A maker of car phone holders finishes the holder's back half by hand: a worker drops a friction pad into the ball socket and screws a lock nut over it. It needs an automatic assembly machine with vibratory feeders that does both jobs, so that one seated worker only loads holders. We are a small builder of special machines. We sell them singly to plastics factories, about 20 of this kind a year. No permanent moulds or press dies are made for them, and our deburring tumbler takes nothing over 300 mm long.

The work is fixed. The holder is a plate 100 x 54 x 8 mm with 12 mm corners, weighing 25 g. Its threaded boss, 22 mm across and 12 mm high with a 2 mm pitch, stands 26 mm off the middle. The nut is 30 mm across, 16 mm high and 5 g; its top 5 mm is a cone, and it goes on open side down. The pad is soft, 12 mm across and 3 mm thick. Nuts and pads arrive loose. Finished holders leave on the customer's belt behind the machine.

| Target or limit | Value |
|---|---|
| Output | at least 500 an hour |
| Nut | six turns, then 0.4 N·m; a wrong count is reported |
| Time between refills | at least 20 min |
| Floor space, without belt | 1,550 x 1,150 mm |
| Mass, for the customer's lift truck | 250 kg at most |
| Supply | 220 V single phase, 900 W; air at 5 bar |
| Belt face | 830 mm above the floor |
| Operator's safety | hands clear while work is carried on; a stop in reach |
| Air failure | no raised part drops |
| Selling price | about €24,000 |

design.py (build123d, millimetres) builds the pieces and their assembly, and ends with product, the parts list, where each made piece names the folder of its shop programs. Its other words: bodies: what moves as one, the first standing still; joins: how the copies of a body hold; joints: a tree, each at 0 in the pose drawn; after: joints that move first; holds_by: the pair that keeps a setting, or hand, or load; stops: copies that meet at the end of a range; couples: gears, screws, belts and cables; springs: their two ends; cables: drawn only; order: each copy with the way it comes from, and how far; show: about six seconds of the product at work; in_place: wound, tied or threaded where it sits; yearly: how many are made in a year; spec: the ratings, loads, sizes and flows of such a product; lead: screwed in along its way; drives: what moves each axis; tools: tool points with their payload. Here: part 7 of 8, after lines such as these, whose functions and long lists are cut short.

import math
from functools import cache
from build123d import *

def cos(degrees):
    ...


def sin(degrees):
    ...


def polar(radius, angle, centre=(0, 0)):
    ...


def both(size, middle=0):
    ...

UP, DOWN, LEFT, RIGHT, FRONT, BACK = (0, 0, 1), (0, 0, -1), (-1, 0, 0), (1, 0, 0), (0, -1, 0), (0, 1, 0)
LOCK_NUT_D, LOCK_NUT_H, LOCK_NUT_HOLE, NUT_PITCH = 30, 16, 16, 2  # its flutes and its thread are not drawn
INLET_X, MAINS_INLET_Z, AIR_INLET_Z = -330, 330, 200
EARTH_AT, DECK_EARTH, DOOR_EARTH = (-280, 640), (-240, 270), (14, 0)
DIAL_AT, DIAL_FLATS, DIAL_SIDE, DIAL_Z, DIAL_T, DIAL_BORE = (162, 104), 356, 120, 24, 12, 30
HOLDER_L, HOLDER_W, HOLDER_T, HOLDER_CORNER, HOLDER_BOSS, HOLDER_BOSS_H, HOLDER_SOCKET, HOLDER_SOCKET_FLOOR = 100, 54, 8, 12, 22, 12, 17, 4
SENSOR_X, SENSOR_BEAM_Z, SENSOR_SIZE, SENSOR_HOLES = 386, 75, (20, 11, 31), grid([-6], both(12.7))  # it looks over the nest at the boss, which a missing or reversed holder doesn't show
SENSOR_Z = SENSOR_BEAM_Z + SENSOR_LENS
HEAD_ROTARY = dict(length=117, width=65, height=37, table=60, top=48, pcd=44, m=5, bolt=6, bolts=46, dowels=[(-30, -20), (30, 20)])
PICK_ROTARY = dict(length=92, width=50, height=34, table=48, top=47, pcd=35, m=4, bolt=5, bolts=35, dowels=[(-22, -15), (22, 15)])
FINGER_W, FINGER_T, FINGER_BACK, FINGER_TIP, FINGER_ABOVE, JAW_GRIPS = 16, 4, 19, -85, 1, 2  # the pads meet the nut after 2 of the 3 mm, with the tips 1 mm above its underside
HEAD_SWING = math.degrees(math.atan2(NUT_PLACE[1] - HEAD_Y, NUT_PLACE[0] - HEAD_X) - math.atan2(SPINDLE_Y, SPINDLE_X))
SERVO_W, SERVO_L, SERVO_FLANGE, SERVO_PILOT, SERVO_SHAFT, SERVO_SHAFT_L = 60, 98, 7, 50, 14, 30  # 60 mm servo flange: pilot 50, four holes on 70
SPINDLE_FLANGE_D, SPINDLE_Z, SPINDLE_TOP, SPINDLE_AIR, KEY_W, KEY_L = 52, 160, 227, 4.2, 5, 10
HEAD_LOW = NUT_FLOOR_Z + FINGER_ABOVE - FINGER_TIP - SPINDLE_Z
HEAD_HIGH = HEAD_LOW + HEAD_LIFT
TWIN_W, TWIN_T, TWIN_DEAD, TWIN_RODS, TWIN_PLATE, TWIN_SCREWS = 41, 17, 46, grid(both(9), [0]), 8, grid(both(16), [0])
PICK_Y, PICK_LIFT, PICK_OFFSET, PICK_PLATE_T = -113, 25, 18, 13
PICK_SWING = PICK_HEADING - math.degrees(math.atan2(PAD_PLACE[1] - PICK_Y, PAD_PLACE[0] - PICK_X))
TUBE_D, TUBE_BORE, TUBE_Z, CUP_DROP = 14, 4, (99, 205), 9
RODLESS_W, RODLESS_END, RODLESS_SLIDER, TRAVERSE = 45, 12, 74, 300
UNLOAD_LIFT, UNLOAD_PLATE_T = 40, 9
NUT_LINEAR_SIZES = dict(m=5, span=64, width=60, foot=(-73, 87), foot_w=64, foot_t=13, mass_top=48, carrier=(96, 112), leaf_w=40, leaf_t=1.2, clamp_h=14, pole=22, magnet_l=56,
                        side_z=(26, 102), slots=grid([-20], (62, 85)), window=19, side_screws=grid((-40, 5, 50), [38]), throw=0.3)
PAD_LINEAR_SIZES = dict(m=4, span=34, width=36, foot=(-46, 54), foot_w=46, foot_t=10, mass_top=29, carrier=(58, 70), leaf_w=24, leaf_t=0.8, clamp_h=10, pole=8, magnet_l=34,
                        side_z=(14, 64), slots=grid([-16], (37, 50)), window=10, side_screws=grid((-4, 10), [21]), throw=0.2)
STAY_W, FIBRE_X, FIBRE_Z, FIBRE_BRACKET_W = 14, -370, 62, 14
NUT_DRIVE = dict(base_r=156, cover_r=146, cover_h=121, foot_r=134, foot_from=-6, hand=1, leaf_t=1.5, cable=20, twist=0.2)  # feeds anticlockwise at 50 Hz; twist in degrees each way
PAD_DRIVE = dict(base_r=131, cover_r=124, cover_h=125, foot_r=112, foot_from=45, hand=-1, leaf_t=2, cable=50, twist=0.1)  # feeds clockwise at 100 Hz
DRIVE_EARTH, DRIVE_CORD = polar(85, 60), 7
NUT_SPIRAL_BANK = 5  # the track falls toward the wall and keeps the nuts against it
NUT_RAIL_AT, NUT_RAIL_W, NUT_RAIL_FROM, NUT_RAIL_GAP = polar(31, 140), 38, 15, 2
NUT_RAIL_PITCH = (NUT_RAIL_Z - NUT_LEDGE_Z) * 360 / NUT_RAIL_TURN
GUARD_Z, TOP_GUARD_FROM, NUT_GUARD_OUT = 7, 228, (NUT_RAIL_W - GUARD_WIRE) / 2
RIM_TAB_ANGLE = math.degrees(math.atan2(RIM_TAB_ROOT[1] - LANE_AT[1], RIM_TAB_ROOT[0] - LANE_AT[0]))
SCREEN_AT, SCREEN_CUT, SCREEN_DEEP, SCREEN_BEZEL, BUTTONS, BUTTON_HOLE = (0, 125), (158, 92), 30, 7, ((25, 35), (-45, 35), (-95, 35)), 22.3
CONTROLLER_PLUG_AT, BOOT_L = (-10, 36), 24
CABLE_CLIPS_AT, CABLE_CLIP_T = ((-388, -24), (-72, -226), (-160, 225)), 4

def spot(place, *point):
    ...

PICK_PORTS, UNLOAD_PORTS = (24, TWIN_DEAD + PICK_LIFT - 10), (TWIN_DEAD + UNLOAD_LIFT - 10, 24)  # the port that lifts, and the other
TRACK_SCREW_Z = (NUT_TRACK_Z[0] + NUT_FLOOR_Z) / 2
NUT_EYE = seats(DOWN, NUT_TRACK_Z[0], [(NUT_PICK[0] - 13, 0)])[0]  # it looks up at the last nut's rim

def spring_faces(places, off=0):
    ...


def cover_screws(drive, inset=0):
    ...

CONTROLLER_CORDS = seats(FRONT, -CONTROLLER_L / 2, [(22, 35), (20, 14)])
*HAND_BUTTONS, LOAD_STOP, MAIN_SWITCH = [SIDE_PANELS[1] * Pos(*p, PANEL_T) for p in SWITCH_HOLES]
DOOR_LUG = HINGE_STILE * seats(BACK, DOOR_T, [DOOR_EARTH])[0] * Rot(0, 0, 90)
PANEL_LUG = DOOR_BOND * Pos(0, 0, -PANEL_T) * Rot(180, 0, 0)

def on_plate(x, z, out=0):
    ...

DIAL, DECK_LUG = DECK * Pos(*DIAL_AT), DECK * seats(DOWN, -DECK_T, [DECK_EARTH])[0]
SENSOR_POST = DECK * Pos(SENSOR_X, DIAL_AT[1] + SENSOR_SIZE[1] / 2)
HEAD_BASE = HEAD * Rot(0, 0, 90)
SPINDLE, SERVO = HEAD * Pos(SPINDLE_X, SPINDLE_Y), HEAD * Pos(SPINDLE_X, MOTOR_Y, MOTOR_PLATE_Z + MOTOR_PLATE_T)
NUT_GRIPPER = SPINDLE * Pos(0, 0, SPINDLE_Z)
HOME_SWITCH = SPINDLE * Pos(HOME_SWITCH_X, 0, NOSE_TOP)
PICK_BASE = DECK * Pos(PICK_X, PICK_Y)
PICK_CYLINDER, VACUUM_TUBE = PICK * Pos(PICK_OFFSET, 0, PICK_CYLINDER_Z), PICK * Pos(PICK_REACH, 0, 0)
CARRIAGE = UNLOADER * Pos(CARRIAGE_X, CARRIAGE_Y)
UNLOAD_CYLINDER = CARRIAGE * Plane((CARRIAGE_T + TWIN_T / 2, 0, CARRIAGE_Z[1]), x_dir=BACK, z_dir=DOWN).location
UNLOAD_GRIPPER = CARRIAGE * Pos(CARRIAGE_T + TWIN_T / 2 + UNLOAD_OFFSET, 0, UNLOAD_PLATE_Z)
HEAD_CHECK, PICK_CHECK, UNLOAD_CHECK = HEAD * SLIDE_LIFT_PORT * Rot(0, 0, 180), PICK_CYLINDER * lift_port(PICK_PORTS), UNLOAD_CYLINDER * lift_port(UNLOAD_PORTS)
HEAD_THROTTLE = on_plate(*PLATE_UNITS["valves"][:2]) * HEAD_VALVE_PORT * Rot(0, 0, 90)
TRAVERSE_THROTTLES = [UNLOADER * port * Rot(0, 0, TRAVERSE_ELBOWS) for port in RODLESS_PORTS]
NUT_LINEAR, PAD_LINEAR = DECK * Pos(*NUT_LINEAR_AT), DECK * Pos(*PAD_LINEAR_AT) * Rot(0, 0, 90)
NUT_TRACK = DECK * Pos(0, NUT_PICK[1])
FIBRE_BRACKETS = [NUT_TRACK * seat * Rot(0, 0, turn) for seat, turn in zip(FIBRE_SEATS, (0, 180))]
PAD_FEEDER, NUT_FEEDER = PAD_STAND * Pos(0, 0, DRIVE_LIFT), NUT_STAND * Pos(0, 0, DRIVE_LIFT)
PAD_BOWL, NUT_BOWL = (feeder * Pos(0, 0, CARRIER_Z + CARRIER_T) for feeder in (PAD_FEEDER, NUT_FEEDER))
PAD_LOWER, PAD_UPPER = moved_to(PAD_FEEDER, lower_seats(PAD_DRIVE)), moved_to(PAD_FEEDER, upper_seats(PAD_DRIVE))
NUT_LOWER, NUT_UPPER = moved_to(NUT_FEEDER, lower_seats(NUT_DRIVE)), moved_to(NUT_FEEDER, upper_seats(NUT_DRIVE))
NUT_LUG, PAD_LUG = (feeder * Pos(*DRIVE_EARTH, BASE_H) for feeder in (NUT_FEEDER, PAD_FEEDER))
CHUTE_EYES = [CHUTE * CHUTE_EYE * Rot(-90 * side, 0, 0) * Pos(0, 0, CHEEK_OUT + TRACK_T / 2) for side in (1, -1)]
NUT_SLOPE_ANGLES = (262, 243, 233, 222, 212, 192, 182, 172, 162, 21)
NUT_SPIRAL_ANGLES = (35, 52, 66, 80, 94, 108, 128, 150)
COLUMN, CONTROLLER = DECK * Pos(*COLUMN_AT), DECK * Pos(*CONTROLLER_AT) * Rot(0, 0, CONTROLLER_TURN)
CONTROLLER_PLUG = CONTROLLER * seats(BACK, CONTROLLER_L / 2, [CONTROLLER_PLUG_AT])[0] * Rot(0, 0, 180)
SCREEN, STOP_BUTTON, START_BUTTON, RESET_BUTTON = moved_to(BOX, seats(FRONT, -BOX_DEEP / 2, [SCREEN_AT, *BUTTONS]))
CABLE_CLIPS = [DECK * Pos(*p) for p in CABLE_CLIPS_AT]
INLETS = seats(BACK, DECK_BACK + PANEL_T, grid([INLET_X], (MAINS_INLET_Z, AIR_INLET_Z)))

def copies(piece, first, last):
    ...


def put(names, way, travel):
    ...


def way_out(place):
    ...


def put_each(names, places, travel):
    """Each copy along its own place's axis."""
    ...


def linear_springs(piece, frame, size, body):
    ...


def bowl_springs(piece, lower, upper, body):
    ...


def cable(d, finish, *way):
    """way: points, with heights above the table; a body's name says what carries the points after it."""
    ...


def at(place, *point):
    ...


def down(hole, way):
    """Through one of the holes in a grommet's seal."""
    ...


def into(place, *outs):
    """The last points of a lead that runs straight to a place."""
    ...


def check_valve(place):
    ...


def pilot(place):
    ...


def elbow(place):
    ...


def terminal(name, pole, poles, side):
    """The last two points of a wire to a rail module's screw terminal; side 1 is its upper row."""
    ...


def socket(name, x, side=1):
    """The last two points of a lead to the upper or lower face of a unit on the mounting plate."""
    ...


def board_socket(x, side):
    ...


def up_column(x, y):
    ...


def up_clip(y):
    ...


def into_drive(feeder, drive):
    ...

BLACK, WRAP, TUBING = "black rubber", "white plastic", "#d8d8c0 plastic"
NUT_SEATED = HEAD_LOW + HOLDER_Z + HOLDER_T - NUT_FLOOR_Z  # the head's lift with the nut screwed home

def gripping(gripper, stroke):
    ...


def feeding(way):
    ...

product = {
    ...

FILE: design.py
    "springs": [
        *linear_springs("Nut linear leaf", NUT_LINEAR, NUT_LINEAR_SIZES, "nut track"), *linear_springs("Pad linear leaf", PAD_LINEAR, PAD_LINEAR_SIZES, "pad track"),
        *bowl_springs("Nut bowl leaf", NUT_LOWER, NUT_UPPER, "nut bowl"), *bowl_springs("Pad bowl leaf", PAD_LOWER, PAD_UPPER, "pad bowl"),
    ],
    "drives": [
        {"joint": "dial", "by": ["Indexer case-1", "Indexer flange-1"], "rated": 20, "peak": 35, "speed": 150},
        # Air drives are rated at 5 bar on the side that lifts, with their peak at 6 bar
        {"joint": "head swing", "by": ["Head rotary case-1", "Head rotary table-1"], "rated": 1.8, "peak": 2.2, "speed": 200},
        {"joint": "head lift", "by": ["Slide case-1", "Slide table-1"], "rated": 113, "peak": 135, "speed": 200},
        {"joint": "spindle", "by": ["Servo case-1", "Servo shaft-1"], "rated": 1.1, "peak": 3.3, "speed": 3600},
        # One piston shuts both jaws of a gripper; each jaw is listed as a drive
        {"joint": "nut jaw 1", "by": ["Gripper case-1", "Gripper jaw-1"], "rated": 30, "peak": 36, "speed": 60},
        {"joint": "nut jaw 2", "by": ["Gripper case-1", "Gripper jaw-2"], "rated": 30, "peak": 36, "speed": 60},
        {"joint": "pick swing", "by": ["Pick rotary case-1", "Pick rotary table-1"], "rated": 0.9, "peak": 1.05, "speed": 300},
        {"joint": "pick lift", "by": ["Pick cylinder case-1", "Pick cylinder rods-1"], "rated": 78, "peak": 94, "speed": 200},
        {"joint": "traverse", "by": ["Rodless frame-1", "Rodless slider-1"], "rated": 88, "peak": 106, "speed": 400},
        {"joint": "unload lift", "by": ["Unload cylinder case-1", "Unload cylinder rods-1"], "rated": 50, "peak": 60, "speed": 200},
        {"joint": "unload jaw 1", "by": ["Gripper case-2", "Gripper jaw-3"], "rated": 30, "peak": 36, "speed": 60},
        {"joint": "unload jaw 2", "by": ["Gripper case-2", "Gripper jaw-4"], "rated": 30, "peak": 36, "speed": 60},
        {"joint": "nut track", "by": ["Nut linear magnet-1", "Nut linear armature-1"], "rated": 60, "peak": 60, "speed": 90},
        {"joint": "pad track", "by": ["Pad linear magnet-1", "Pad linear armature-1"], "rated": 25, "peak": 25, "speed": 108},
        # A magnet's 400 N acts through the leaves' lean, on a lever of 42 mm
        {"joint": "nut bowl", "by": ["Bowl magnet-1", "Bowl armature-1"], "rated": 16, "peak": 16, "speed": 63},
        {"joint": "pad bowl", "by": ["Bowl magnet-2", "Bowl armature-2"], "rated": 16, "peak": 16, "speed": 63},
    ],
    "tools": [
        {"on": "Gripper case-1", "at": spot(NUT_GRIPPER, 0, 0, FINGER_TIP), "payload_kg": 0.02},
        {"on": "Suction cup-1", "at": spot(VACUUM_TUBE, 0, 0, TUBE_Z[0] - CUP_DROP), "payload_kg": 0.005},
        {"on": "Gripper case-2", "at": spot(UNLOAD_GRIPPER, 0, 0, FINGER_TIP), "payload_kg": 0.05},
    ],
    # Supply: 220 V 10 A through the back panel's gland and the main switch to the breaker, which has a 30 mA trip; its earth core goes to the lug on the mounting plate.
    # Earth: lugs on the plate, the table top (which bonds the frame through its screws), the door and its panel, and each bowl drive's base, whose cover is bonded by toothed washers. Each motor's and magnet's cable has an earth core.
    # Unswitched 220 V: the power supply (24 V 5 A), which feeds the PLC, touch panel, safety and two-hand relays, and sensors.
    # Switched 220 V, behind the contactor (9 A): servo drive (4.8 A peak), indexer motor (0.8 A), three feeder channels (1.5 A each), the table's controller (5 A).
    # Either stop button drops the safety relay, which cuts the contactor, the dump valve and the valve board's 24 V, and tells the PLC. The reset button resets it; the start button then starts the cycle.
    # The indexer's motor runs through the two-hand relay and its solid-state relay: the dial turns only while both hands are on their buttons, with a holder the right way round in the nest.
    # Air: 5 bar through the second gland, filter and soft-start dump valve to the manifold; the valve board drives its ten coils (0.1 A each) and the indexer's relay from the PLC.
    # Check valves, piloted by the main air, hold the head and both other lifts up when it goes.
    # A gripper's check valve is piloted by its solenoid valve's opening port, and that valve grips at rest. The ejector's check valve keeps the vacuum until the blow-off.
    # Every stroke is throttled: the traverse at both of its ports, and the head's rise at its valve's port, because the slide's upper chamber is open.
    # The head is lifted by air and sinks by its own 21 N, throttled, and so follows the thread at under 0.1 N m. The nut is home at 0.4 N m, if that comes after 5.5 to 6.5 turns and at the slide's third switch.
    # PLC inputs (25 of 36): 13 reed switches, home, dwell and vacuum switches, holder sensor, three fibres, start, safety relay, two-hand relay, and two from the servo.
    # PLC outputs (18 of 24): nine valves, the blow-off, the indexer, three to the servo, and the run input of each feeder. A full track stops its bowl; a track stands still while its part is picked.
    # A station's tubes and switch leads are drawn as one loom
    "cables": [
        # Mains, 24 V and control wiring in the cabinet
        cable(8, BLACK, (INLET_X, 520, -620), (INLET_X, 480, -480), at(INLETS[0], 0, 0, 24), at(INLETS[0], 0, 0, -20), (INLET_X, 330, -420), (-280, 200, -400), (0, 190, -380), (260, 230, -300), at(MAIN_SWITCH, -6, 0, -85), at(MAIN_SWITCH, -6, 0, -45)),
        cable(8, BLACK, at(MAIN_SWITCH, 6, 0, -45), at(MAIN_SWITCH, 6, 0, -85), (250, 325, -110), (0, 345, -60), (-215, 352, -75), *terminal("breaker", 0, 2, 1)),
        cable(3, "green plastic", (INLET_X, 330, -420), (INLET_X, 335, -200), (-315, 355, -150), (-295, 368, -105), at(on_plate(*EARTH_AT), 0, 35, 3), at(on_plate(*EARTH_AT), 0, 20, 3)),
        cable(3, "green plastic", (-295, 368, -105), (-250, 330, -70), (-185, 285, -40), at(DECK_LUG, 38, 0, 6), at(DECK_LUG, 20, 0, 3)),
        cable(3, "green plastic", (-295, 368, -105), (-200, 358, -85), (-100, 355, -80), (100, 355, -80), (250, 350, -85), (320, 300, -100), (340, 200, -120), (335, -120, -200), (325, -215, -330), "door", at(DOOR_LUG, 50, 0, 18), at(DOOR_LUG, 20, 0, 3)),
        cable(3, "green plastic", "door", at(DOOR_LUG, 20, 0, 3), at(DOOR_LUG, 40, 12, 14), at(PANEL_LUG, 36, 0, 22), at(PANEL_LUG, 20, 0, 4)),
        cable(5, BLACK, *terminal("breaker", 1, 2, -1)[::-1], (-222, 348, -325), *terminal("contactor", 0, 4, -1)),
        cable(5, BLACK, *terminal("breaker", 0, 2, -1)[::-1], (-180, 320, -350), *terminal("supply", 0, 4, -1)),
        cable(5, BLACK, *terminal("contactor", 0, 4, 1)[::-1], (-215, 300, -160), (-230, 270, -250), *socket("servo drive", 12)),
        cable(5, BLACK, *terminal("contactor", 1, 4, 1)[::-1], (-185, 290, -160), (-170, 250, -250), *socket("feeder controllers", -50)),
        cable(5, BLACK, *terminal("contactor", 2, 4, 1)[::-1], (-150, 335, -125), (110, 345, -130), *terminal("terminals", 0, 16, 1)),
        cable(3, "blue plastic", *terminal("contactor", 3, 4, 1)[::-1], (-168, 340, -152), *terminal("safety relay", 0, 6, 1)),
        cable(4, "blue plastic", *terminal("supply", 0, 4, 1)[::-1], (-125, 333, -138), *terminal("safety relay", 4, 6, 1)),
        cable(4, "blue plastic", *terminal("supply", 3, 4, 1)[::-1], (-65, 340, -138), *terminal("plc", 0, 30, 1)),
        cable(6, "grey plastic", *terminal("plc", 26, 30, -1)[::-1], (95, 355, -340), *board_socket(-30, 1)),
        cable(4, "blue plastic", *terminal("safety relay", 5, 6, -1)[::-1], (-90, 300, -345), (-10, 310, -345), (150, 340, -335), *board_socket(58, 1)),
        cable(6, "grey plastic", *board_socket(0, -1)[::-1], *socket("valves", 10)),
        cable(5, "grey plastic", *terminal("plc", 2, 30, -1)[::-1], (-100, 290, -325), (-200, 262, -290), *socket("servo drive", -12)),
        cable(4, "blue plastic", *terminal("safety relay", 2, 6, -1)[::-1], (-165, 295, -370), (-185, 295, -470), *socket("air unit", 25)),
        cable(4, BLACK, *terminal("terminals", 2, 16, 1)[::-1], (160, 345, -150), *terminal("two-hand relay", 2, 3, 1)),
        cable(4, BLACK, *terminal("two-hand relay", 0, 3, 1)[::-1], (124, 342, -150), *terminal("indexer relay", 1, 2, 1)),
        cable(5, "grey plastic", *terminal("two-hand relay", 0, 3, -1)[::-1], (105, 335, -335), *terminal("plc", 28, 30, -1)),  # its 24 V, and its signal
        cable(4, "grey plastic", *terminal("safety relay", 4, 6, -1)[::-1], (-105, 325, -335), *terminal("plc", 0, 30, -1)),
        cable(5, "grey plastic", *terminal("plc", 5, 30, -1)[::-1], (-58, 338, -322), *socket("feeder controllers", 65)),  # run signals
        cable(8, "grey plastic", *socket("valves", 80)[::-1], (240, 300, -430), (160, 305, -345), *terminal("plc", 22, 30, -1)),  # the looms' switch leads, and the vacuum switch
        # The load station
        *[cable(4, "grey plastic", *terminal("two-hand relay", k, 3, -1)[::-1], (200, 290, -335), (290, y, -200), *into(button, -75, -45)) for k, y, button in zip((1, 2), (60, 280), HAND_BUTTONS)],
        cable(5, "grey plastic", *terminal("safety relay", 3, 6, 1)[::-1], (-100, 310, -110), (150, 260, -70), (290, 170, -70), *into(LOAD_STOP, -75, -45)),
        cable(4, BLACK, *terminal("plc", 24, 30, 1)[::-1], (140, 290, -160), (280, 150, -160), (285, -60, -110), *down(2, 1)[::-1], (285, -98, 16), (340, -60, 6), (368, -15, 5), (385, 30, 7), at(SENSOR_POST, 4, -12, 28), at(SENSOR_POST, 4, -SENSOR_SIZE[1] / 2, SENSOR_Z - SENSOR_SIZE[2] / 2)),
        cable(3, "blue plastic", *board_socket(30, -1)[::-1], (120, 340, -490), (60, 340, -420), *terminal("indexer relay", 0, 2, -1)),
        cable(4, "grey plastic", *terminal("fibre amplifiers", 0, 3, -1)[::-1], (200, 330, -330), (60, 325, -335), *terminal("plc", 18, 30, -1)),
        cable(6, BLACK, *terminal("indexer relay", 0, 2, 1)[::-1], (95, 300, -150), (20, 160, -120), (DIAL_AT[0] - 185, DIAL_AT[1] + 60, -77), (DIAL_AT[0] - 185, DIAL_AT[1] + 14, -77)),  # indexer motor
        cable(4, "grey plastic", *terminal("plc", 28, 30, 1)[::-1], (130, 300, -130), (260, 200, -90), (DIAL_AT[0] + 80, DIAL_AT[1] + 30, -77), (DIAL_AT[0] + 80, DIAL_AT[1] - 10, -77)),  # dwell switch
        # Up the column: touch panel, stop, start and reset
        cable(7, "grey plastic", *terminal("plc", 4, 30, 1)[::-1], (-80, 340, -100), (-250, 352, -90), *up_column(6, 0), at(SCREEN, 0, 0, -SCREEN_DEEP - 25), at(SCREEN, 0, 0, -SCREEN_DEEP)),
        cable(5, "grey plastic", *terminal("safety relay", 2, 6, 1)[::-1], (-190, 335, -110), (-270, 350, -105), *up_column(-3, 7), at(STOP_BUTTON, -12, 0, -65), at(STOP_BUTTON, 0, 0, -45)),
        cable(4, "grey plastic", *terminal("plc", 8, 30, 1)[::-1], (-80, 330, -90), (-260, 340, -95), *up_column(-2, -7), at(START_BUTTON, 15, 0, -65), at(START_BUTTON, 0, 0, -45)),
        cable(4, "grey plastic", *terminal("safety relay", 1, 6, 1)[::-1], (-200, 325, -120), (-280, 345, -110), *up_column(-8, -1), at(RESET_BUTTON, 30, 0, -70), at(RESET_BUTTON, 0, 0, -45)),
        # Air
        cable(8, "blue plastic", (INLET_X + 40, 530, -760), (INLET_X + 5, 490, -610), at(INLETS[1], 0, 0, 24), at(INLETS[1], 0, 0, -20), (-320, 340, -565), (-270, 330, -535), *socket("air unit", -25)),
        cable(8, "blue plastic", *socket("air unit", 25, -1)[::-1], (-120, 325, -680), (20, 330, -678), *socket("valves", -90, -1)),
        # Feeders
        cable(7, BLACK, at(CONTROLLER * CONTROLLER_CORDS[0], 0, 0, 14 + BOOT_L), (-147, -322, 32), (-169, -345, 22), (-202, -347, 14), (-237, -319, 8), (-277, -242, 5), (-320, -134, 5), (-357, -64, 10), (*CABLE_CLIPS_AT[0], 14),
              (-420, -5, -5), (-447, 45, -70), (-465, 150, -75), (-470, 260, -78), *into_drive(NUT_FEEDER, NUT_DRIVE)),
        cable(7, BLACK, at(CONTROLLER * CONTROLLER_CORDS[1], 0, 0, 14 + BOOT_L), (-145, -314, 11), (-132, -338, 6), (-103, -346, 13), (-82, -322, 20), (-87, -276, 28), (-100, -228, 26), *down(0, 0), (-60, 100, -170), (120, 310, -150), *terminal("terminals", 4, 16, 1)),
        cable(6, BLACK, at(NUT_LINEAR, NUT_LINEAR_SIZES["pole"] - NUT_LINEAR_SIZES["magnet_l"], -22, 70), (-305, -64, 66), (-332, -72, 45), (-305, -92, 12), (-274, -143, 5), (-232, -231, 4), (-192, -301, 4), (-148, -349, 4), (-99, -358, 5), (-70, -333, 14),
              (-74, -286, 24), (-91, -232, 30), *down(0, 2), (-100, 100, -220), *socket("feeder controllers", -35)),
        cable(5, BLACK, at(PAD_LINEAR, PAD_LINEAR_SIZES["pole"] - PAD_LINEAR_SIZES["magnet_l"], 15, 42), (-20, -175, 38), (-40, -178, 28), (-70, -186, 24), *down(0, 3), (-85, 100, -230), *socket("feeder controllers", 0)),
        cable(9, WRAP, *socket("feeder controllers", 50)[::-1], (-60, 100, -240), *down(0, 4)[::-1], (-72, -232, 24), (-53, -280, 11), (-20, -320, 6), (20, -342, 6), (62, -345, 6), (95, -310, 6), (140, -275, 7),
              (200, -260, 7), (260, -250, 7), (315, -238, 8), (345, -226, 14)),
        cable(DRIVE_CORD, BLACK, (345, -226, 14), (362, -200, 40), (340, -150, 100), *into_drive(PAD_FEEDER, PAD_DRIVE)),
        *[cable(3, "green plastic", *into_drive(feeder, drive)[:-3:-1], at(lug, 32, -6, 22), at(lug, 20, 0, 3)) for feeder, drive, lug in ((NUT_FEEDER, NUT_DRIVE, NUT_LUG), (PAD_FEEDER, PAD_DRIVE, PAD_LUG))],
        cable(4, BLACK, *terminal("plc", 10, 30, 1)[::-1], (-30, 290, -140), (-70, 100, -140), *down(0, 6)[::-1], (-104, -180, 22), (-118, -172, 34), at(CONTROLLER_PLUG, -26, 0, 10), at(CONTROLLER_PLUG, -10, 0, 10)),  # run signal
        cable(3, BLACK, *terminal("fibre amplifiers", 2, 3, 1)[::-1], (240, 300, -120), (-120, 290, -100), *down(1, 4)[::-1], (-190, 305, 12), (-185, 220, 2), (-150, 110, 2), (-90, 56, 4), "nut track", *into(NUT_TRACK * NUT_EYE, 26, 12)),
        cable(3, BLACK, at(FIBRE_BRACKETS[0], 0, FIBRE_Z - TRACK_SCREW_Z, 14), (-368, -8, 50), (-360, -22, 30), (-338, -60, 18), (-308, -100, 5), (-280, -146, 3), (-238, -233, 3), (-198, -304, 3), (-151, -355, 3), (-97, -364, 3), (-64, -336, 12), (-68, -286, 26),
              (-94, -232, 37), *down(0, 5), (-20, 100, -160), (230, 300, -150), *terminal("fibre amplifiers", 0, 3, 1)),
        cable(3, BLACK, *[at(FIBRE_BRACKETS[1], 0, FIBRE_Z - TRACK_SCREW_Z, out) for out in (14, 30)], (-362, 100, 25), (-358, 60, 8), (-356, -10, 8), (-338, -60, 18)),
        cable(3, BLACK, "pad bowl", *[at(CHUTE_EYES[1], 0, 0, out) for out in (12, 17)], "frame", (72, -285, 140), (55, -300, 112), (30, -290, 120)),
        cable(7, BLACK, *terminal("fibre amplifiers", 1, 3, 1)[::-1], (245, 290, -170), (0, 100, -170), *down(0, 1)[::-1], (-88, -246, 20), (-67, -290, 21), (-39, -316, 19), (-6, -328, 19), (26, -325, 32), (42, -305, 70), (30, -290, 120), (12, -278, 155), "pad bowl", at(CHUTE_EYES[0], 0, 0, 12)),
        # Screwing head: air and sensor loom, servo power and encoder. Looms in spiral wrap are drawn smooth
        cable(4, BLACK, *elbow(HEAD_THROTTLE)[::-1], socket("valves", -60)[0]),
        cable(13, WRAP, *socket("valves", -60)[::-1], (20, 290, -400), (-150, 240, -200), *down(1, 0)[::-1], (-200, 305, 30), (-166, 250, 37), (-146, 186, 26), "head swing", (-128, 148, 55), (-118, 135, 127), "head lift", (-118, 125, 211), (-127, 122, 268), (-116, 95, 262),
              (-80, 62, 275), at(SPINDLE, 0, 0, SPINDLE_TOP + 40), at(SPINDLE, 0, 0, SPINDLE_TOP + 26)),
        cable(7, BLACK, *socket("servo drive", 12, -1)[::-1], (-260, 230, -520), (-280, 220, -250), *down(1, 2)[::-1], (-212, 318, 40), (-192, 270, 24), at(CABLE_CLIPS[2], -3.5, 0, 13), (-140, 197, 15),
              "head swing", (-117, 188, 38), (-109, 192, 74), *up_clip(3.5), (-124, 198, 192), "head lift", (-138, 176, 256), (-100, 140, 295), (-84, 132, 318), (-62, 128, 305),
              at(SERVO, 0, 0, SERVO_L)),
        cable(7, BLACK, *socket("servo drive", -12, -1)[::-1], (-280, 235, -520), (-295, 225, -250), *down(1, 3)[::-1], (-205, 325, 52), (-184, 274, 24), at(CABLE_CLIPS[2], 3.5, 0, 13), (-134, 203, 15),
              "head swing", (-113, 197, 38), (-108, 201, 74), *up_clip(-3.5), (-111, 204, 182), "head lift", (-113, 168, 200), (-97, 140, 201), at(SERVO, -36, 0, 25), at(SERVO, -36, 0, SERVO_L - 50)),
        *[cable(4, BLACK, (-166, 250, 37), (-125 + 10 * k, 255, 28), *[at(HEAD_BASE, HEAD_ROTARY["length"] / 2 + out, y, HEAD_ROTARY["height"] / 2) for out in (30, 10)]) for k, y in enumerate(both(-HEAD_ROTARY["width"] / 4))],
        *[cable(4, BLACK, "head swing", (-128, 148, 55), *way) for way in (check_valve(HEAD_CHECK), pilot(HEAD_CHECK))],
        cable(3, BLACK, "head lift", (-80, 62, 275), (-40, 78, 255), at(HOME_SWITCH, 0, 34, 14), at(HOME_SWITCH, 0, 21, 4)),
        # Unloader
        cable(13, "grey plastic", *socket("valves", -20)[::-1], (40, 290, -380), (-130, 260, -200), *down(1, 1)[::-1], (-170, 345, 38), (-109, 350, 53), (-23, 345, 100), (0, 330, 217), (23, 290, 242)),
        *[cable(4, BLACK, (23, 290, 242), (42, 220, 250 - 14 * k), (56, 188, 248 - 24 * k), *elbow(place)) for k, place in enumerate(TRAVERSE_THROTTLES)],
        *[cable(4, TUBING, (0, 330, 217), (20, 365 + 6 * k, 290), (90, 420, 320), "traverse", (160, CARRIAGE.position.Y + y, 305), *way)
          for k, (y, way) in enumerate(((9, [at(UNLOAD_CYLINDER, TWIN_RODS[1][0], TWIN_T / 2 + out, UNLOAD_PORTS[1]) for out in (24, 8)]), (-60, check_valve(UNLOAD_CHECK)), (-35, pilot(UNLOAD_CHECK))))],
        cable(4, TUBING, (0, 330, 217), (20, 358, 295), (95, 410, 325), "traverse", (165, CARRIAGE.position.Y - 20, 300), "unload lift", *[at(UNLOAD_GRIPPER, 0, 0, UNLOAD_PLATE_T + out) for out in (40, 16)]),
        # Pick arm
        cable(13, WRAP, *socket("valves", 40)[::-1], (230, 250, -400), (270, 0, -180), *down(2, 0)[::-1], (235, -108, 50)),
        cable(4, WRAP, (235, -108, 50), (205, -110, 150), (150, -108, 220), "pick lift", (85, -105, 252), (55, -105, 245), at(VACUUM_TUBE, 0, 0, TUBE_Z[1] + 16)),
        *[cable(4, BLACK, (235, -108, 50), *[at(PICK_BASE, PICK_ROTARY["length"] / 2 + out, y, PICK_ROTARY["height"] / 2) for out in (30, 10)]) for y in both(PICK_ROTARY["width"] / 4)],
        cable(4, BLACK, (235, -108, 50), (222, -122, 125), (175, -134, 150), "pick swing", (135, -139, 138), *[at(PICK_CYLINDER, TWIN_RODS[1][0], TWIN_T / 2 + out, PICK_PORTS[1]) for out in (24, 8)]),
        cable(4, BLACK, (235, -108, 50), (238, -114, 110), (218, -118, 132), (196, -119, 118), (186, -118, 92), "pick swing", *check_valve(PICK_CHECK)),
        cable(4, BLACK, (235, -108, 50), (228, -126, 100), (198, -132, 122), (172, -138, 104), "pick swing", (156, -146, 88), *pilot(PICK_CHECK)),
    ],
    "show": [
        {"move": {"head lift": HEAD_LOW, "pick lift": PICK_LIFT, "traverse": TRAVERSE}, "seconds": 0.8},
        {"move": {**gripping("nut", JAW_GRIPS), "unload lift": UNLOAD_LIFT}, "seconds": 0.3},
        {"move": {"head lift": HEAD_HIGH, "pick lift": 0, **gripping("unload", JAW_GRIPS)}, "seconds": 0.4},
        {"move": {"head swing": HEAD_SWING, "pick swing": PICK_SWING, "unload lift": 0, **feeding(-1)}, "seconds": 0.7},
        {"move": {"head lift": NUT_SEATED + HOLDER_BOSS_H, "pick lift": PICK_LIFT, **feeding(1)}, "seconds": 0.3},
        {"move": {"head lift": NUT_SEATED, "spindle": 360 * HOLDER_BOSS_H / NUT_PITCH, "traverse": 0, **feeding(-1)}, "seconds": 1.1},
        {"move": {**gripping("nut", 0), "pick lift": 0, "unload lift": UNLOAD_LIFT, **feeding(1)}, "seconds": 0.3},
        {"move": {"head lift": HEAD_HIGH, **gripping("unload", 0), **feeding(-1)}, "seconds": 0.3},
        {"move": {"head swing": 0, "pick swing": 0, "unload lift": 0, **feeding(1)}, "seconds": 0.7},
        {"move": {"dial": 90, "head lift": 0, **feeding(0)}, "seconds": 1.2},
    ],
    "order": [
        {"put": ["Corner post-1"]}, put([*copies("Corner post", 2, 4)], UP, 10), put(["Slot nut M5-1"], UP, 700), put(["Slot nut M5-2"], UP, 700),
        put(["Slot nut M5-3"], UP, 700), put(["Slot nut M5-4"], UP, 700), put(["Slot nut M5-5"], UP, 700), put(["Slot nut M5-6"], UP, 700),
        put(["Slot nut M5-7"], UP, 700), put(["Slot nut M5-8"], UP, 700), put(["Slot nut M5-9"], UP, 700), put(["Slot nut M5-10"], UP, 700),
        put(["Slot nut M5-11"], UP, 700), put(["Slot nut M5-12"], UP, 700),
        put(["Slot nut M5-15"], UP, 700), put(["Slot nut M5-16"], UP, 700), put(["Slot nut M5-17"], UP, 700), put(["Slot nut M5-18"], UP, 700),
        {"group": "side rails", "steps": [
            {"put": [*copies("Side rail", 1, 4)]}, put(["Slot nut M5-19"], BACK, 620), put(["Slot nut M5-20"], BACK, 620), put(["Slot nut M5-21"], BACK, 620),
            put(["Slot nut M5-22"], BACK, 620), put([*copies("Frame connector", 5, 8)], FRONT, 30), put([*copies("Button screw M8x20", 5, 8)], FRONT, 30),
            put([*copies("Frame connector", 13, 16)], BACK, 30), put([*copies("Button screw M8x20", 13, 16)], BACK, 30),
        ]},
        put(["@side rails"], UP, 720),
        {"group": "front frame", "steps": [
            {"put": ["Mid post-1"]}, put(["Slot nut M5-23"], UP, 600), put(["Slot nut M5-24"], UP, 600), put(["Slot nut M5-25"], UP, 600),
            put(["Slot nut M5-26"], UP, 600), put(["Frame connector-1"], DOWN, 30), put(["Button screw M8x20-1"], DOWN, 30), put(["Frame connector-2"], UP, 30), put(["Button screw M8x20-2"], UP, 30),
            put([*copies("Front rail", 1, 2)], RIGHT, 260), put(["Slot nut M8-1"], RIGHT, 400), put([*copies("Frame connector", 3, 4)], LEFT, 30), put([*copies("Button screw M8x20", 3, 4)], LEFT, 30),
            put([*copies("Frame connector", 9, 10)], RIGHT, 30), put([*copies("Button screw M8x20", 9, 10)], RIGHT, 30), put(["Louvre panel-1"], FRONT, 60), put([*copies("Button screw M5x12", 7, 8)], LEFT, 30),
            put([*copies("Button screw M5x12", 5, 6)], RIGHT, 30), put([*copies("Slot nut M5", 13, 14)], LEFT, 30),
        ]},
        put(["@front frame"], UP, 720),
        {"group": "back rails", "steps": [
            {"put": [*copies("Back rail", 1, 2)]}, put(["Slot nut M8-2"], RIGHT, 400), put(["Slot nut M5-27"], RIGHT, 720), put(["Slot nut M5-28"], RIGHT, 720),
            put(["Slot nut M5-29"], RIGHT, 720), put(["Slot nut M5-30"], RIGHT, 720), put([*copies("Frame connector", 11, 12)], RIGHT, 30), put([*copies("Button screw M8x20", 11, 12)], RIGHT, 30),
            put([*copies("Frame connector", 17, 18)], LEFT, 30), put([*copies("Button screw M8x20", 17, 18)], LEFT, 30),
        ]},
        put(["@back rails"], UP, 720), put(["Cabinet floor-1"], DOWN, 100),
        put([*copies("Button screw M5x12", 1, 4)], DOWN, 30),
        {"group": "feet", "steps": [
            {"put": [*copies("Cabinet foot", 1, 4)]}, put([*copies("Nut M8", 1, 4)], UP, 60),
        ]},
        put(["@feet"], DOWN, 60),
        {"group": "controls", "steps": [
            {"put": ["Mounting plate-1"]}, put([*copies("Clinch nut M4", 1, 12)], BACK, 20), put([*copies("Clinch nut M3", 1, 4)], BACK, 20),
            put(["DIN rail-1"], FRONT, 60), put([*copies("Button screw M4x6", 1, 3)], FRONT, 60), put(["Breaker-1"], RIGHT, 600), put(["Contactor-1"], RIGHT, 600),
            put(["Safety relay-1"], RIGHT, 600), put(["Power supply-1"], RIGHT, 600), put(["PLC-1"], RIGHT, 600), put(["Indexer relay-1"], RIGHT, 600), put(["Two-hand relay-1"], RIGHT, 600),
            put(["Terminal row-1"], RIGHT, 600), put(["Fibre amplifiers-1"], RIGHT, 600), put(["Servo drive-1"], FRONT, 150), put(["Feeder controllers-1"], FRONT, 150),
            put(["Valve manifold-1"], FRONT, 150), put(["Air throttle-1"], FRONT, 60), put(["Air unit-1"], FRONT, 150), put([*copies("Screw M4x8", 1, 8)], FRONT, 150),
            put([*copies("Board spacer", 1, 4)], FRONT, 60), put(["Valve board-1"], FRONT, 60), put([*copies("Screw M3x14", 1, 4)], FRONT, 60),
            put(["Earth lug-1"], FRONT, 60), put(["Toothed washer-1"], FRONT, 60), put(["Button screw M4x8-1"], FRONT, 60),
        ]},
        {"put": ["@controls"], "path": [(0, -20, 0), (0, 0, 700)]}, put([*copies("Button screw M5x12", 9, 12)], FRONT, 170),
        {"group": "table", "steps": [
            {"put": ["Table top-1"]}, put(["Earth lug-2"], DOWN, 20), put(["Toothed washer-2"], DOWN, 20), put(["Button screw M4x8-2"], DOWN, 20),
            put(["Dowel 6x16-1", "Diamond pin 6x16-1"], DOWN, 20), put([*copies("Dowel 4x10", 1, 4), *copies("Diamond pin 4x10", 1, 2)], UP, 20), put(["Indexer case-1", "Indexer flange-1"], DOWN, 60), put([*copies("Screw M8x16", 1, 4)], UP, 60),
        ]},
        put(["@table"], UP, 200), put([*copies("Screw M8x16", 5, 8)], UP, 60), put([*copies("Screw M8x14", 1, 2)], UP, 60), put([*copies("Grommet", 1, 3)], UP, 60),
        put(["Front cable seal-1", "Rear cable seal-1", "Side cable seal-1"], UP, 30), put(["Sensor post-1"], UP, 60), put([*copies("Screw M5x16", 1, 2)], UP, 60), put(["Holder sensor-1"], FRONT, 30), put([*copies("Screw M3x18", 1, 2)], FRONT, 30),
        put(["Dial-1"], UP, 60), put(["Dowel 5x20-1"], UP, 60), put([*copies("Screw M6x16", 1, 4)], UP, 60), put([*copies("Dowel 5x20", 2, 9)], UP, 60),
        put([*copies("Nest", 1, 4)], UP, 60), put([*copies("Nest sleeve", 1, 16)], UP, 60), put([*copies("Washer M6", 1, 16)], UP, 60),
        put([*copies("Screw M6x40", 1, 16)], UP, 60), put([*copies("Holder", 1, 4)], UP, 60), put(["Lock nut-1"], UP, 60), put(["Nut linear foot-1"], UP, 60),
        put([*copies("Screw M5x22", 1, 4)], UP, 60), put(["Nut linear mass-1"], UP, 60), put([*copies("Screw M5x40", 1, 2)], UP, 60), put(["Nut linear magnet-1"], UP, 60),
        put(["Nut linear side-1"], FRONT, 10), put(["Nut linear side-2"], BACK, 10), put([*copies("Washer M5", 1, 2)], FRONT, 10),
        put([*copies("Washer M5", 3, 4)], BACK, 10), put([*copies("Screw M5x12", 1, 2)], FRONT, 20), put([*copies("Screw M5x12", 3, 4)], BACK, 20),
        put([*copies("Screw M5x10", 1, 2)], FRONT, 20), put([*copies("Screw M5x10", 3, 5)], BACK, 20), put(["Linear stay-1"], FRONT, 60),
        put([*copies("Button screw M5x10", 1, 2)], FRONT, 60),
        {"group": "nut carrier", "steps": [
            {"put": ["Nut linear carrier-1"]}, put(["Nut linear armature-1"], DOWN, 60), put([*copies("Screw M5x20", 1, 2)], UP, 60),
        ]},
        put(["@nut carrier"], UP, 60), put(["Nut linear leaf-1"], (-0.9744, 0, -0.225), 10), put(["Nut linear leaf-2"], (0.9744, 0, 0.225), 10),
        put(["Nut linear clamp-1"], (-0.9744, 0, -0.225), 8), put(["Nut linear clamp-2"], (0.9744, 0, 0.225), 8),
        put([*copies("Screw M5x12", 5, 6)], (-0.9744, 0, -0.225), 14), put([*copies("Screw M5x12", 7, 8)], (0.9744, 0, 0.225), 14),
        put(["Nut linear clamp-3"], (-0.9744, 0, -0.225), 8), put(["Nut linear clamp-4"], (0.9744, 0, 0.225), 8),
        put([*copies("Screw M5x12", 9, 10)], (-0.9744, 0, -0.225), 14), put([*copies("Screw M5x12", 11, 12)], (0.9744, 0, 0.225), 14),

        {"group": "nut track", "steps": [
            {"put": ["Nut track-1"]}, put(["Track hanger-1"], FRONT, 60), put([*copies("Screw M4x16", 1, 3)], FRONT, 60), put(["Track stop-1"], UP, 60),
            put(["Button screw M5x16-1"], UP, 60), put(["Fibre bracket-1"], FRONT, 60), put(["Fibre bracket-2"], BACK, 60), put(["Screw M4x10-1"], FRONT, 60),
            put(["Screw M4x10-2"], BACK, 60), put(["Fibre head-1"], FRONT, 60), put(["Fibre head-2"], BACK, 60), put(["Reflex fibre-1"], DOWN, 30), put(["Top plate-1"], UP, 60),
            put([*copies("Washer M5", 5, 6)], UP, 60), put([*copies("Screw M5x20", 3, 4)], UP, 60),
        ]},
        put(["@nut track"], UP, 100), put([*copies("Washer M5", 7, 10)], UP, 60), put([*copies("Screw M5x20", 5, 8)], UP, 60), put([*copies("Lock nut", 2, 7)], UP, 20),
        put(["Pad linear foot-1"], UP, 60), put([*copies("Screw M4x20", 1, 4)], UP, 60), put(["Pad linear mass-1"], UP, 60), put([*copies("Screw M4x22", 1, 2)], UP, 60),
        put(["Pad linear magnet-1"], UP, 60), put(["Pad linear side-1"], RIGHT, 10), put(["Pad linear side-2"], LEFT, 10), put([*copies("Washer M4", 1, 2)], RIGHT, 10),
        put([*copies("Washer M4", 3, 4)], LEFT, 10), put([*copies("Screw M4x10", 3, 4)], RIGHT, 20), put([*copies("Screw M4x10", 5, 6)], LEFT, 20),
        put([*copies("Screw M4x8", 9, 10)], RIGHT, 20), put([*copies("Screw M4x8", 11, 12)], LEFT, 20),
        {"group": "pad carrier", "steps": [
            {"put": ["Pad linear carrier-1"]}, put(["Pad linear armature-1"], DOWN, 60), put([*copies("Screw M4x16", 4, 5)], UP, 60),
        ]},
        put(["@pad carrier"], UP, 60), put(["Pad linear leaf-1"], (0, -0.9744, -0.225), 10), put(["Pad linear leaf-2"], (0, 0.9744, 0.225), 10),
        put(["Pad linear clamp-1"], (0, -0.9744, -0.225), 8), put(["Pad linear clamp-2"], (0, 0.9744, 0.225), 8),
        put([*copies("Screw M4x10", 7, 8)], (0, -0.9744, -0.225), 14), put([*copies("Screw M4x10", 9, 10)], (0, 0.9744, 0.225), 14),
        put(["Pad linear clamp-3"], (0, -0.9744, -0.225), 8), put(["Pad linear clamp-4"], (0, 0.9744, 0.225), 8),
        put([*copies("Screw M4x10", 11, 12)], (0, -0.9744, -0.225), 14), put([*copies("Screw M4x10", 13, 14)], (0, 0.9744, 0.225), 14),
        {"group": "pad track", "steps": [
            {"put": ["Pad track-1"]}, put(["Pad rear bracket-1"], LEFT, 60), put([*copies("Screw M4x20", 5, 6)], RIGHT, 60), put(["Pad front bracket-1"], FRONT, 60),
            put(["Screw M5x16-3"], FRONT, 60),
        ]},
        put(["@pad track"], UP, 100), put(["Pad top bar-1"], UP, 60), put([*copies("Screw M4x16", 6, 10)], UP, 60), put([*copies("Friction pad", 1, 4)], UP, 20),
        put(["Head rotary case-1", "Head rotary table-1"], UP, 60), put([*copies("Screw M6x40", 17, 18)], UP, 60),
        {"group": "head stand", "steps": [
            {"put": ["Turn plate-1"]}, put(["Dowel 4x10-5"], DOWN, 20), put([*copies("Dowel 4x10", 6, 7)], UP, 20), put(["Head upright-1"], UP, 60), put([*copies("Screw M5x16", 4, 5)], DOWN, 60),
            put(["Dowel 4x10-8", "Diamond pin 4x10-3"], FRONT, 20), put(["Cable clip-1"], LEFT, 20), put(["Screw M4x12-1"], LEFT, 20),
        ]},
        put(["@head stand"], UP, 60), put([*copies("Screw M5x12", 13, 16)], UP, 130), {"put": ["Slide case-1", "Slide table-1"], "path": [(0, -10, 0), (0, 0, 150)]}, put(["Check valve-1"], LEFT, 20),
        put([*copies("Screw M5x16", 6, 9)], BACK, 60),
        {"group": "spindle head", "steps": [
            {"put": ["Motor plate-1"]}, put(["Dowel 4x10-9", "Diamond pin 4x10-4"], DOWN, 20), put(["Bearing outer ring-1", "Bearing inner ring-1"], UP, 60), put(["Outer spacer-1"], UP, 60), put(["Inner spacer-1"], UP, 60),
            put(["Bearing outer ring-2", "Bearing inner ring-2"], UP, 60), put(["Bearing cap-1"], UP, 60), put([*copies("Countersunk screw M3x10", 1, 3)], UP, 60),
            {"group": "spindle", "steps": [
                {"put": ["Gripper case-1", *copies("Gripper jaw", 1, 2)]}, put(["Finger-1"], BACK, 60), put(["Finger-2"], FRONT, 60), put(["Grip pad-1"], FRONT, 6),
                put(["Grip pad-2"], BACK, 6), put(["Screw M3x8-1", "Screw M3x8-3"], BACK, 60), put(["Screw M3x8-2", "Screw M3x8-4"], FRONT, 60),
                put(["Port seal-1"], UP, 60), put(["Spindle-1"], UP, 60), put([*copies("Screw M4x12", 2, 3)], UP, 80), put(["Spindle key-1"], RIGHT, 60),
                put(["Spindle pulley-1"], UP, 80), put(["Pulley spacer-1"], UP, 60),
            ]},
            put(["@spindle"], DOWN, 60), put(["Home flag-1"], UP, 60), put(["Shaft nut-1"], UP, 60), put(["Rotary fitting-1"], UP, 60), put(["Home switch-1"], UP, 60),
            put([*copies("Screw M3x14", 5, 6)], UP, 60),
            {"group": "servo", "steps": [
                {"put": ["Servo case-1", "Servo shaft-1"]}, put(["Motor pulley-1"], DOWN, 60), put(["Set screw M4x5-1"], BACK, 60),
            ]},
            put(["@servo"], UP, 60), put([*copies("Screw M5x22", 5, 8)], UP, 110), put([*copies("Nut M5", 1, 4)], DOWN, 60),
            {"put": ["Timing belt-1"], "in_place": "wound"}, {"put": [*copies("Servo tie", 1, 3)], "in_place": "tied"},
        ]},
        put(["@spindle head"], UP, 150), put([*copies("Screw M5x16", 10, 13)], UP, 120), put(["Pick rotary case-1", "Pick rotary table-1"], UP, 60),
        put([*copies("Screw M5x35", 1, 2)], UP, 60),
        {"group": "pick stand", "steps": [
            {"put": ["Pick plate-1"]}, put(["Dowel 4x10-10"], DOWN, 20), put(["Pick cylinder case-1", "Pick cylinder rods-1"], UP, 60), put([*copies("Screw M4x12", 4, 5)], DOWN, 60),
        ]},
        put(["@pick stand"], UP, 60), put([*copies("Screw M4x12", 6, 9)], UP, 130), put(["Check valve-2"], way_out(PICK_CHECK), 20), put(["Pick arm-1"], UP, 60), put([*copies("Screw M4x20", 7, 8)], UP, 60),
        {"group": "vacuum tube", "steps": [
            {"put": ["Vacuum tube-1"]}, put(["Suction cup-1"], DOWN, 60), put(["Air fitting-1"], UP, 60),
        ]},
        put(["@vacuum tube"], UP, 120), put(["Screw M4x16-11"], (-0.0956, -0.9954, 0), 60),
        {"group": "unloader", "steps": [
            {"put": ["Unloader foot-1"]}, put([*copies("Dowel 4x10", 11, 12)], UP, 20), put(["Unloader post-1"], UP, 60), put([*copies("Screw M6x20", 1, 2)], DOWN, 60), put(["Unloader beam-1"], RIGHT, 60),
            put([*copies("Screw M6x16", 5, 6)], LEFT, 60), put(["Rodless frame-1", "Rodless slider-1"], RIGHT, 60), put([*copies("Screw M5x16", 14, 17)], LEFT, 60),
            put([*copies("Air throttle", 2, 3)], FRONT, 60), put(["Carriage plate-1"], RIGHT, 60), put([*copies("Screw M5x12", 17, 20)], RIGHT, 60),
            put(["Unload cylinder case-1", "Unload cylinder rods-1"], RIGHT, 60), put([*copies("Screw M3x25", 1, 4)], RIGHT, 60), put(["Check valve-3"], FRONT, 20),
            {"group": "unload gripper", "steps": [
                {"put": ["Gripper case-2", *copies("Gripper jaw", 3, 4)]}, put(["Finger-3"], BACK, 60), put(["Finger-4"], FRONT, 60), put(["Grip pad-3"], FRONT, 6),
                put(["Grip pad-4"], BACK, 6), put(["Screw M3x8-5", "Screw M3x8-7"], BACK, 60), put(["Screw M3x8-6", "Screw M3x8-8"], FRONT, 60),
                put(["Port seal-2"], UP, 60), put(["Gripper plate-1"], UP, 60), put([*copies("Screw M4x12", 10, 11)], UP, 60), put(["Air fitting-2"], UP, 60),
            ]},
            put(["@unload gripper"], DOWN, 60), put([*copies("Screw M4x12", 12, 13)], DOWN, 100),
        ]},
        put(["@unloader"], UP, 100), put([*copies("Screw M6x20", 3, 6)], UP, 300),
        {"group": "pedestal", "steps": [
            {"put": ["Tripod-1"]}, put([*copies("Pedestal foot", 1, 3)], DOWN, 170), put([*copies("Nut M12", 1, 3)], UP, 100),
            {"group": "pedestal column", "steps": [
                {"put": ["Pedestal tube-1"]}, put(["Pedestal flange-1"], DOWN, 60), put(["Pedestal disc-1"], UP, 60),
            ]},
            put(["@pedestal column"], UP, 60), put([*copies("Screw M8x30", 1, 3)], DOWN, 60),
        ]},
        put(["@pedestal"], LEFT, 200),
        {"group": "nut feet", "steps": [
            {"put": [*copies("Foot cup", 1, 4)]}, put([*copies("Foot plate", 1, 4)], DOWN, 60),
        ]},
        {"group": "nut drive", "steps": [
            {"put": ["Nut drive base-1"]}, put([*copies("Rubber mount", 1, 4)], DOWN, 60), put(["@nut feet"], DOWN, 60),
            put([*copies("Countersunk screw M6x12", 1, 4)], DOWN, 60), put([*copies("Spring seat", 1, 3)], UP, 60), put([*copies("Screw M8x30", 4, 9)], UP, 60),
            put([*copies("Magnet shim", 1, 2)], UP, 60), put(["Earth lug-3"], UP, 60), put(["Toothed washer-3"], UP, 60), put(["Button screw M4x8-3"], UP, 60),
            put(["Bowl magnet-1"], UP, 100), put([*copies("Screw M8x20", 1, 2)], UP, 100),
            {"group": "nut bowl carrier", "steps": [
                {"put": ["Bowl carrier-1"]}, put([*copies("Dowel 6x16", 2, 3)], UP, 60), put([*copies("Spring seat", 4, 6)], DOWN, 60),
                put([*copies("Screw M8x30", 10, 15)], DOWN, 60), put(["Bowl armature-1"], DOWN, 60), put([*copies("Screw M8x20", 3, 4)], DOWN, 60),
            ]},
            put(["@nut bowl carrier"], UP, 100), put(["Nut bowl leaf-1"], RIGHT, 60), put(["Nut bowl leaf-2"], (-0.5, 0.866, 0), 60),
            put(["Nut bowl leaf-3"], (-0.5, -0.866, 0), 60), put(["Thick shim-1"], RIGHT, 60), put(["Thick shim-2"], (-0.5, 0.866, 0), 60),
            put(["Thick shim-3"], (-0.5, -0.866, 0), 60), put(["Nut bowl leaf-4"], RIGHT, 60), put(["Nut bowl leaf-5"], (-0.5, 0.866, 0), 60),
            put(["Nut bowl leaf-6"], (-0.5, -0.866, 0), 60), put(["Thick shim-4"], RIGHT, 60), put(["Thick shim-5"], (-0.5, 0.866, 0), 60),
            put(["Thick shim-6"], (-0.5, -0.866, 0), 60),
            *put_each([*copies("Leaf clamp", 1, 6)], spring_faces(NUT_LOWER + NUT_UPPER), 20), *put_each([*copies("Screw M10x25", 1, 6)], spring_faces(NUT_LOWER + NUT_UPPER), 25),
            put(["Nut drive cover-1"], UP, 140),
            *put_each([*copies("Toothed washer", 4, 5)], cover_screws(NUT_DRIVE), 20), put(["Button screw M4x8-4"], (0.8192, 0.5736, 0), 30), put(["Button screw M4x8-5"], (-0.866, 0.5, 0), 30), put(["Cover grommet-1"], (0.9397, 0.342, 0), 20),
        ]},
        put(["@nut drive"], UP, 100), put([*copies("Washer M8", 1, 4)], UP, 20), put([*copies("Screw M8x16", 9, 12)], UP, 16),
        {"group": "pad feet", "steps": [
            {"put": [*copies("Foot cup", 5, 8)]}, put([*copies("Foot plate", 5, 8)], DOWN, 60),
        ]},
        {"group": "pad drive", "steps": [
            {"put": ["Pad drive base-1"]}, put([*copies("Rubber mount", 5, 8)], DOWN, 60), put(["@pad feet"], DOWN, 60),
            put([*copies("Countersunk screw M6x12", 5, 8)], DOWN, 60), put([*copies("Spring seat", 7, 9)], UP, 60), put([*copies("Screw M8x30", 16, 21)], UP, 60),
            put([*copies("Magnet shim", 3, 4)], UP, 60), put(["Earth lug-4"], UP, 60), put(["Toothed washer-6"], UP, 60), put(["Button screw M4x8-6"], UP, 60),
            put(["Bowl magnet-2"], UP, 100), put([*copies("Screw M8x20", 5, 6)], UP, 100),
            {"group": "pad bowl carrier", "steps": [
                {"put": ["Bowl carrier-2"]}, put([*copies("Dowel 6x16", 4, 5)], UP, 60), put([*copies("Spring seat", 10, 12)], DOWN, 60),
                put([*copies("Screw M8x30", 22, 27)], DOWN, 60), put(["Bowl armature-2"], DOWN, 60), put([*copies("Screw M8x20", 7, 8)], DOWN, 60),
            ]},
            put(["@pad bowl carrier"], UP, 100), put(["Pad bowl leaf-1"], RIGHT, 60), put(["Pad bowl leaf-2"], (-0.5, 0.866, 0), 60),
            put(["Pad bowl leaf-3"], (-0.5, -0.866, 0), 60), put(["Thin shim-1"], RIGHT, 60), put(["Thin shim-2"], (-0.5, 0.866, 0), 60),
            put(["Thin shim-3"], (-0.5, -0.866, 0), 60), put(["Pad bowl leaf-4"], RIGHT, 60), put(["Pad bowl leaf-5"], (-0.5, 0.866, 0), 60),
            put(["Pad bowl leaf-6"], (-0.5, -0.866, 0), 60), put(["Thin shim-4"], RIGHT, 60), put(["Thin shim-5"], (-0.5, 0.866, 0), 60),
            put(["Thin shim-6"], (-0.5, -0.866, 0), 60),
            *put_each([*copies("Leaf clamp", 7, 12)], spring_faces(PAD_LOWER + PAD_UPPER), 20), *put_each([*copies("Screw M10x25", 7, 12)], spring_faces(PAD_LOWER + PAD_UPPER), 25),
            put(["Pad drive cover-1"], UP, 140), *put_each([*copies("Toothed washer", 7, 8)], cover_screws(PAD_DRIVE), 20), put(["Button screw M4x8-7"], (0.8192, 0.5736, 0), 30),
            put(["Button screw M4x8-8"], (-0.866, 0.5, 0), 30), put(["Cover grommet-2"], (0.6428, 0.766, 0), 20),
        ]},
        put(["@pad drive"], UP, 100), put([*copies("Washer M8", 5, 8)], UP, 20), put([*copies("Screw M8x16", 13, 16)], UP, 16),
        {"group": "nut rail", "steps": [
            {"put": ["Nut rail-1"]}, put(["Inner nut guard-1"], UP, 60), put(["Outer nut guard-1"], UP, 60), put(["Top nut guard-1"], UP, 60), put([*copies("Plain hoop", 1, 2)], UP, 60),
            put([*copies("Short hoop", 1, 2)], UP, 60), put([*copies("Long hoop", 1, 2)], UP, 60), put(["Middle hoop-1", "Gusset hoop-1"], UP, 60),
        ]},
        {"group": "nut bowl", "steps": [
            {"put": ["Nut bowl wall-1"]}, put(["Nut bowl floor-1"], DOWN, 60), put(["Bowl boss-1"], UP, 220), put(["Nut bowl cone-1"], UP, 220),
            put(["Nut spiral-1"], UP, 220), put([*copies("Nut wiper", 1, 2)], UP, 90), put(["@nut rail"], DOWN, 220), put(["Nut ledge-1"], FRONT, 100), put(["Nut guide-1", "Lane fence-1"], UP, 60),
            put(["Nut skirt-1"], FRONT, 100), put(["Nut rim-1"], UP, 60), put(["Nut selector-1"], UP, 60), put(["Rim tab-1"], (*polar(1, RIM_TAB_ANGLE), 0), 30), put(["Lock nut-8"], RIGHT, 260),
            put(["Lock nut-9"], RIGHT, 260), put(["Lock nut-10"], RIGHT, 260), put(["Lock nut-11"], RIGHT, 260), put(["Lock nut-12"], RIGHT, 260),
            put(["Lock nut-13"], RIGHT, 260), put(["Lock nut-14"], RIGHT, 260),
            *[{"put": [f"Lock nut-{k}"], "path": [(0, 0, NUT_RAIL_PITCH * (TOP_GUARD_FROM - 6 - angle) / 360), (0, 0, 25)], "lead": NUT_RAIL_PITCH, "at": spot(NUT_BOWL, *NUT_RAIL_AT, 0)} for k, angle in enumerate(NUT_SLOPE_ANGLES[:3], 15)],
            put(["Lock nut-18"], UP, 25), put(["Lock nut-19"], UP, 25), put(["Lock nut-20"], UP, 25), put(["Lock nut-21"], UP, 25), put(["Lock nut-22"], UP, 25),
            put(["Lock nut-23"], UP, 25), put(["Lock nut-24"], UP, 25),
            *[put([f"Lock nut-{k}"], (*polar(-cos(NUT_SPIRAL_BANK + 1), angle), sin(NUT_SPIRAL_BANK + 1)), 70) for k, angle in enumerate(NUT_SPIRAL_ANGLES, 25)],
            put([*copies("Lock nut", 33, 36)], UP, 40),
        ]},
        put(["@nut bowl"], UP, 100),
        {"group": "pad rail", "steps": [
            {"put": ["Pad rail-1"]}, put(["Ramp guard-1"], UP, 60), put(["Outer pad guard-1"], UP, 60), put(["Inner pad guard-1"], UP, 60),
            put([*copies("Chute cheek", 1, 2)], UP, 200), put(["Pad cover-1"], UP, 60), put([*copies("Cover clip", 1, 2)], UP, 20),
            put([*copies("Cover clip", 3, 4)], (0, 0.9135, 0.4067), 20),
        ]},
        {"group": "pad bowl", "steps": [
            {"put": ["Pad bowl wall-1"]}, put(["Pad bowl floor-1"], DOWN, 60), put(["Bowl boss-2"], UP, 120), put(["Bowl cone-1"], UP, 120),
            put(["Pad spiral-1"], UP, 120), put(["Pan floor-1"], DOWN, 60), put(["Pan wall-1"], DOWN, 80), put(["Pan front-1"], DOWN, 60), put(["Pan back-1"], DOWN, 80),
            put(["Chute stay-1"], DOWN, 60), put(["Chute gusset-1"], DOWN, 60), put(["@pad rail"], UP, 300), put(["Pad ledge-1"], UP, 60), put(["Pad rim-1"], UP, 60), put(["Pad guide-1"], UP, 60), put(["Fibre head-3"], LEFT, 25),
            put(["Fibre head-4"], RIGHT, 25), put([*copies("Friction pad", 5, 12)], UP, 30),
        ]},
        put(["@pad bowl"], UP, 200), put([*copies("Washer M10", 1, 2)], UP, 200), put([*copies("Screw M10x50", 1, 2)], UP, 220),
        {"group": "column", "steps": [
            {"put": ["Column tube-1"]}, put(["Column foot-1"], DOWN, 60), put(["Column head-1"], UP, 60),
        ]},
        put(["@column"], UP, 60), put(["Washer M6-17"], UP, 260), put(["Washer M6-18"], UP, 260), put(["Washer M6-19"], UP, 260), put(["Washer M6-20"], UP, 260),
        put(["Screw M6x20-7"], UP, 260), put(["Screw M6x20-8"], UP, 260), put(["Screw M6x20-9"], UP, 260), put(["Screw M6x20-10"], UP, 260),
        {"group": "operator box", "steps": [
            {"put": ["Box front-1"]}, put([*copies("Clinch nut M5", 1, 4)], UP, 60),
            {"group": "box back", "steps": [
                {"put": ["Box back-1"]}, put([*copies("Clinch nut M4", 13, 16)], (0.5736, -0.8192, 0), 20),
            ]},
            put(["@box back"], (-0.5736, 0.8192, 0), 110), put(["Stop button-1"], (0.5736, -0.8192, 0), 60), put(["Start button-1", "Reset button-1"], (0.5736, -0.8192, 0), 60),
            put(["Touch panel-1"], (0.5736, -0.8192, 0), 60), put(["Box lid-1"], (-0.5736, 0.8192, 0), 60),
            put([*copies("Button screw M4x6", 4, 7)], (-0.5736, 0.8192, 0), 60),
        ]},
        put(["@operator box"], UP, 60), put(["Screw M5x12-21"], DOWN, 80), put(["Screw M5x12-22"], DOWN, 80), put(["Screw M5x12-23"], DOWN, 80),
        put(["Screw M5x12-24"], DOWN, 80), put(["Controller case-1", "Controller keypad-1", "Controller rocker-1", "Controller glands-1", "Controller plug-1"], UP, 60),
        put(["Button screw M4x10-1"], UP, 60), put(["Button screw M4x10-2"], UP, 60), put(["Button screw M4x10-3"], UP, 60), put([*copies("Cable clip", 2, 4)], UP, 60),
        put([*copies("Screw M4x12", 14, 16)], UP, 60),
        {"group": "back panel", "steps": [
            {"put": ["Back panel-1"]}, put([*copies("Cable gland", 1, 2)], BACK, 60), put([*copies("Gland nut", 1, 2)], FRONT, 60),
        ]},
        put(["@back panel"], BACK, 60), put(["Side panel-1"], LEFT, 60), put([*copies("Button screw M5x12", 13, 16)], LEFT, 30),
        put([*copies("Button screw M5x12", 21, 24)], BACK, 30), put(["Door catch-1"], RIGHT, 60),
        put([*copies("Button screw M5x16", 2, 3)], RIGHT, 30),
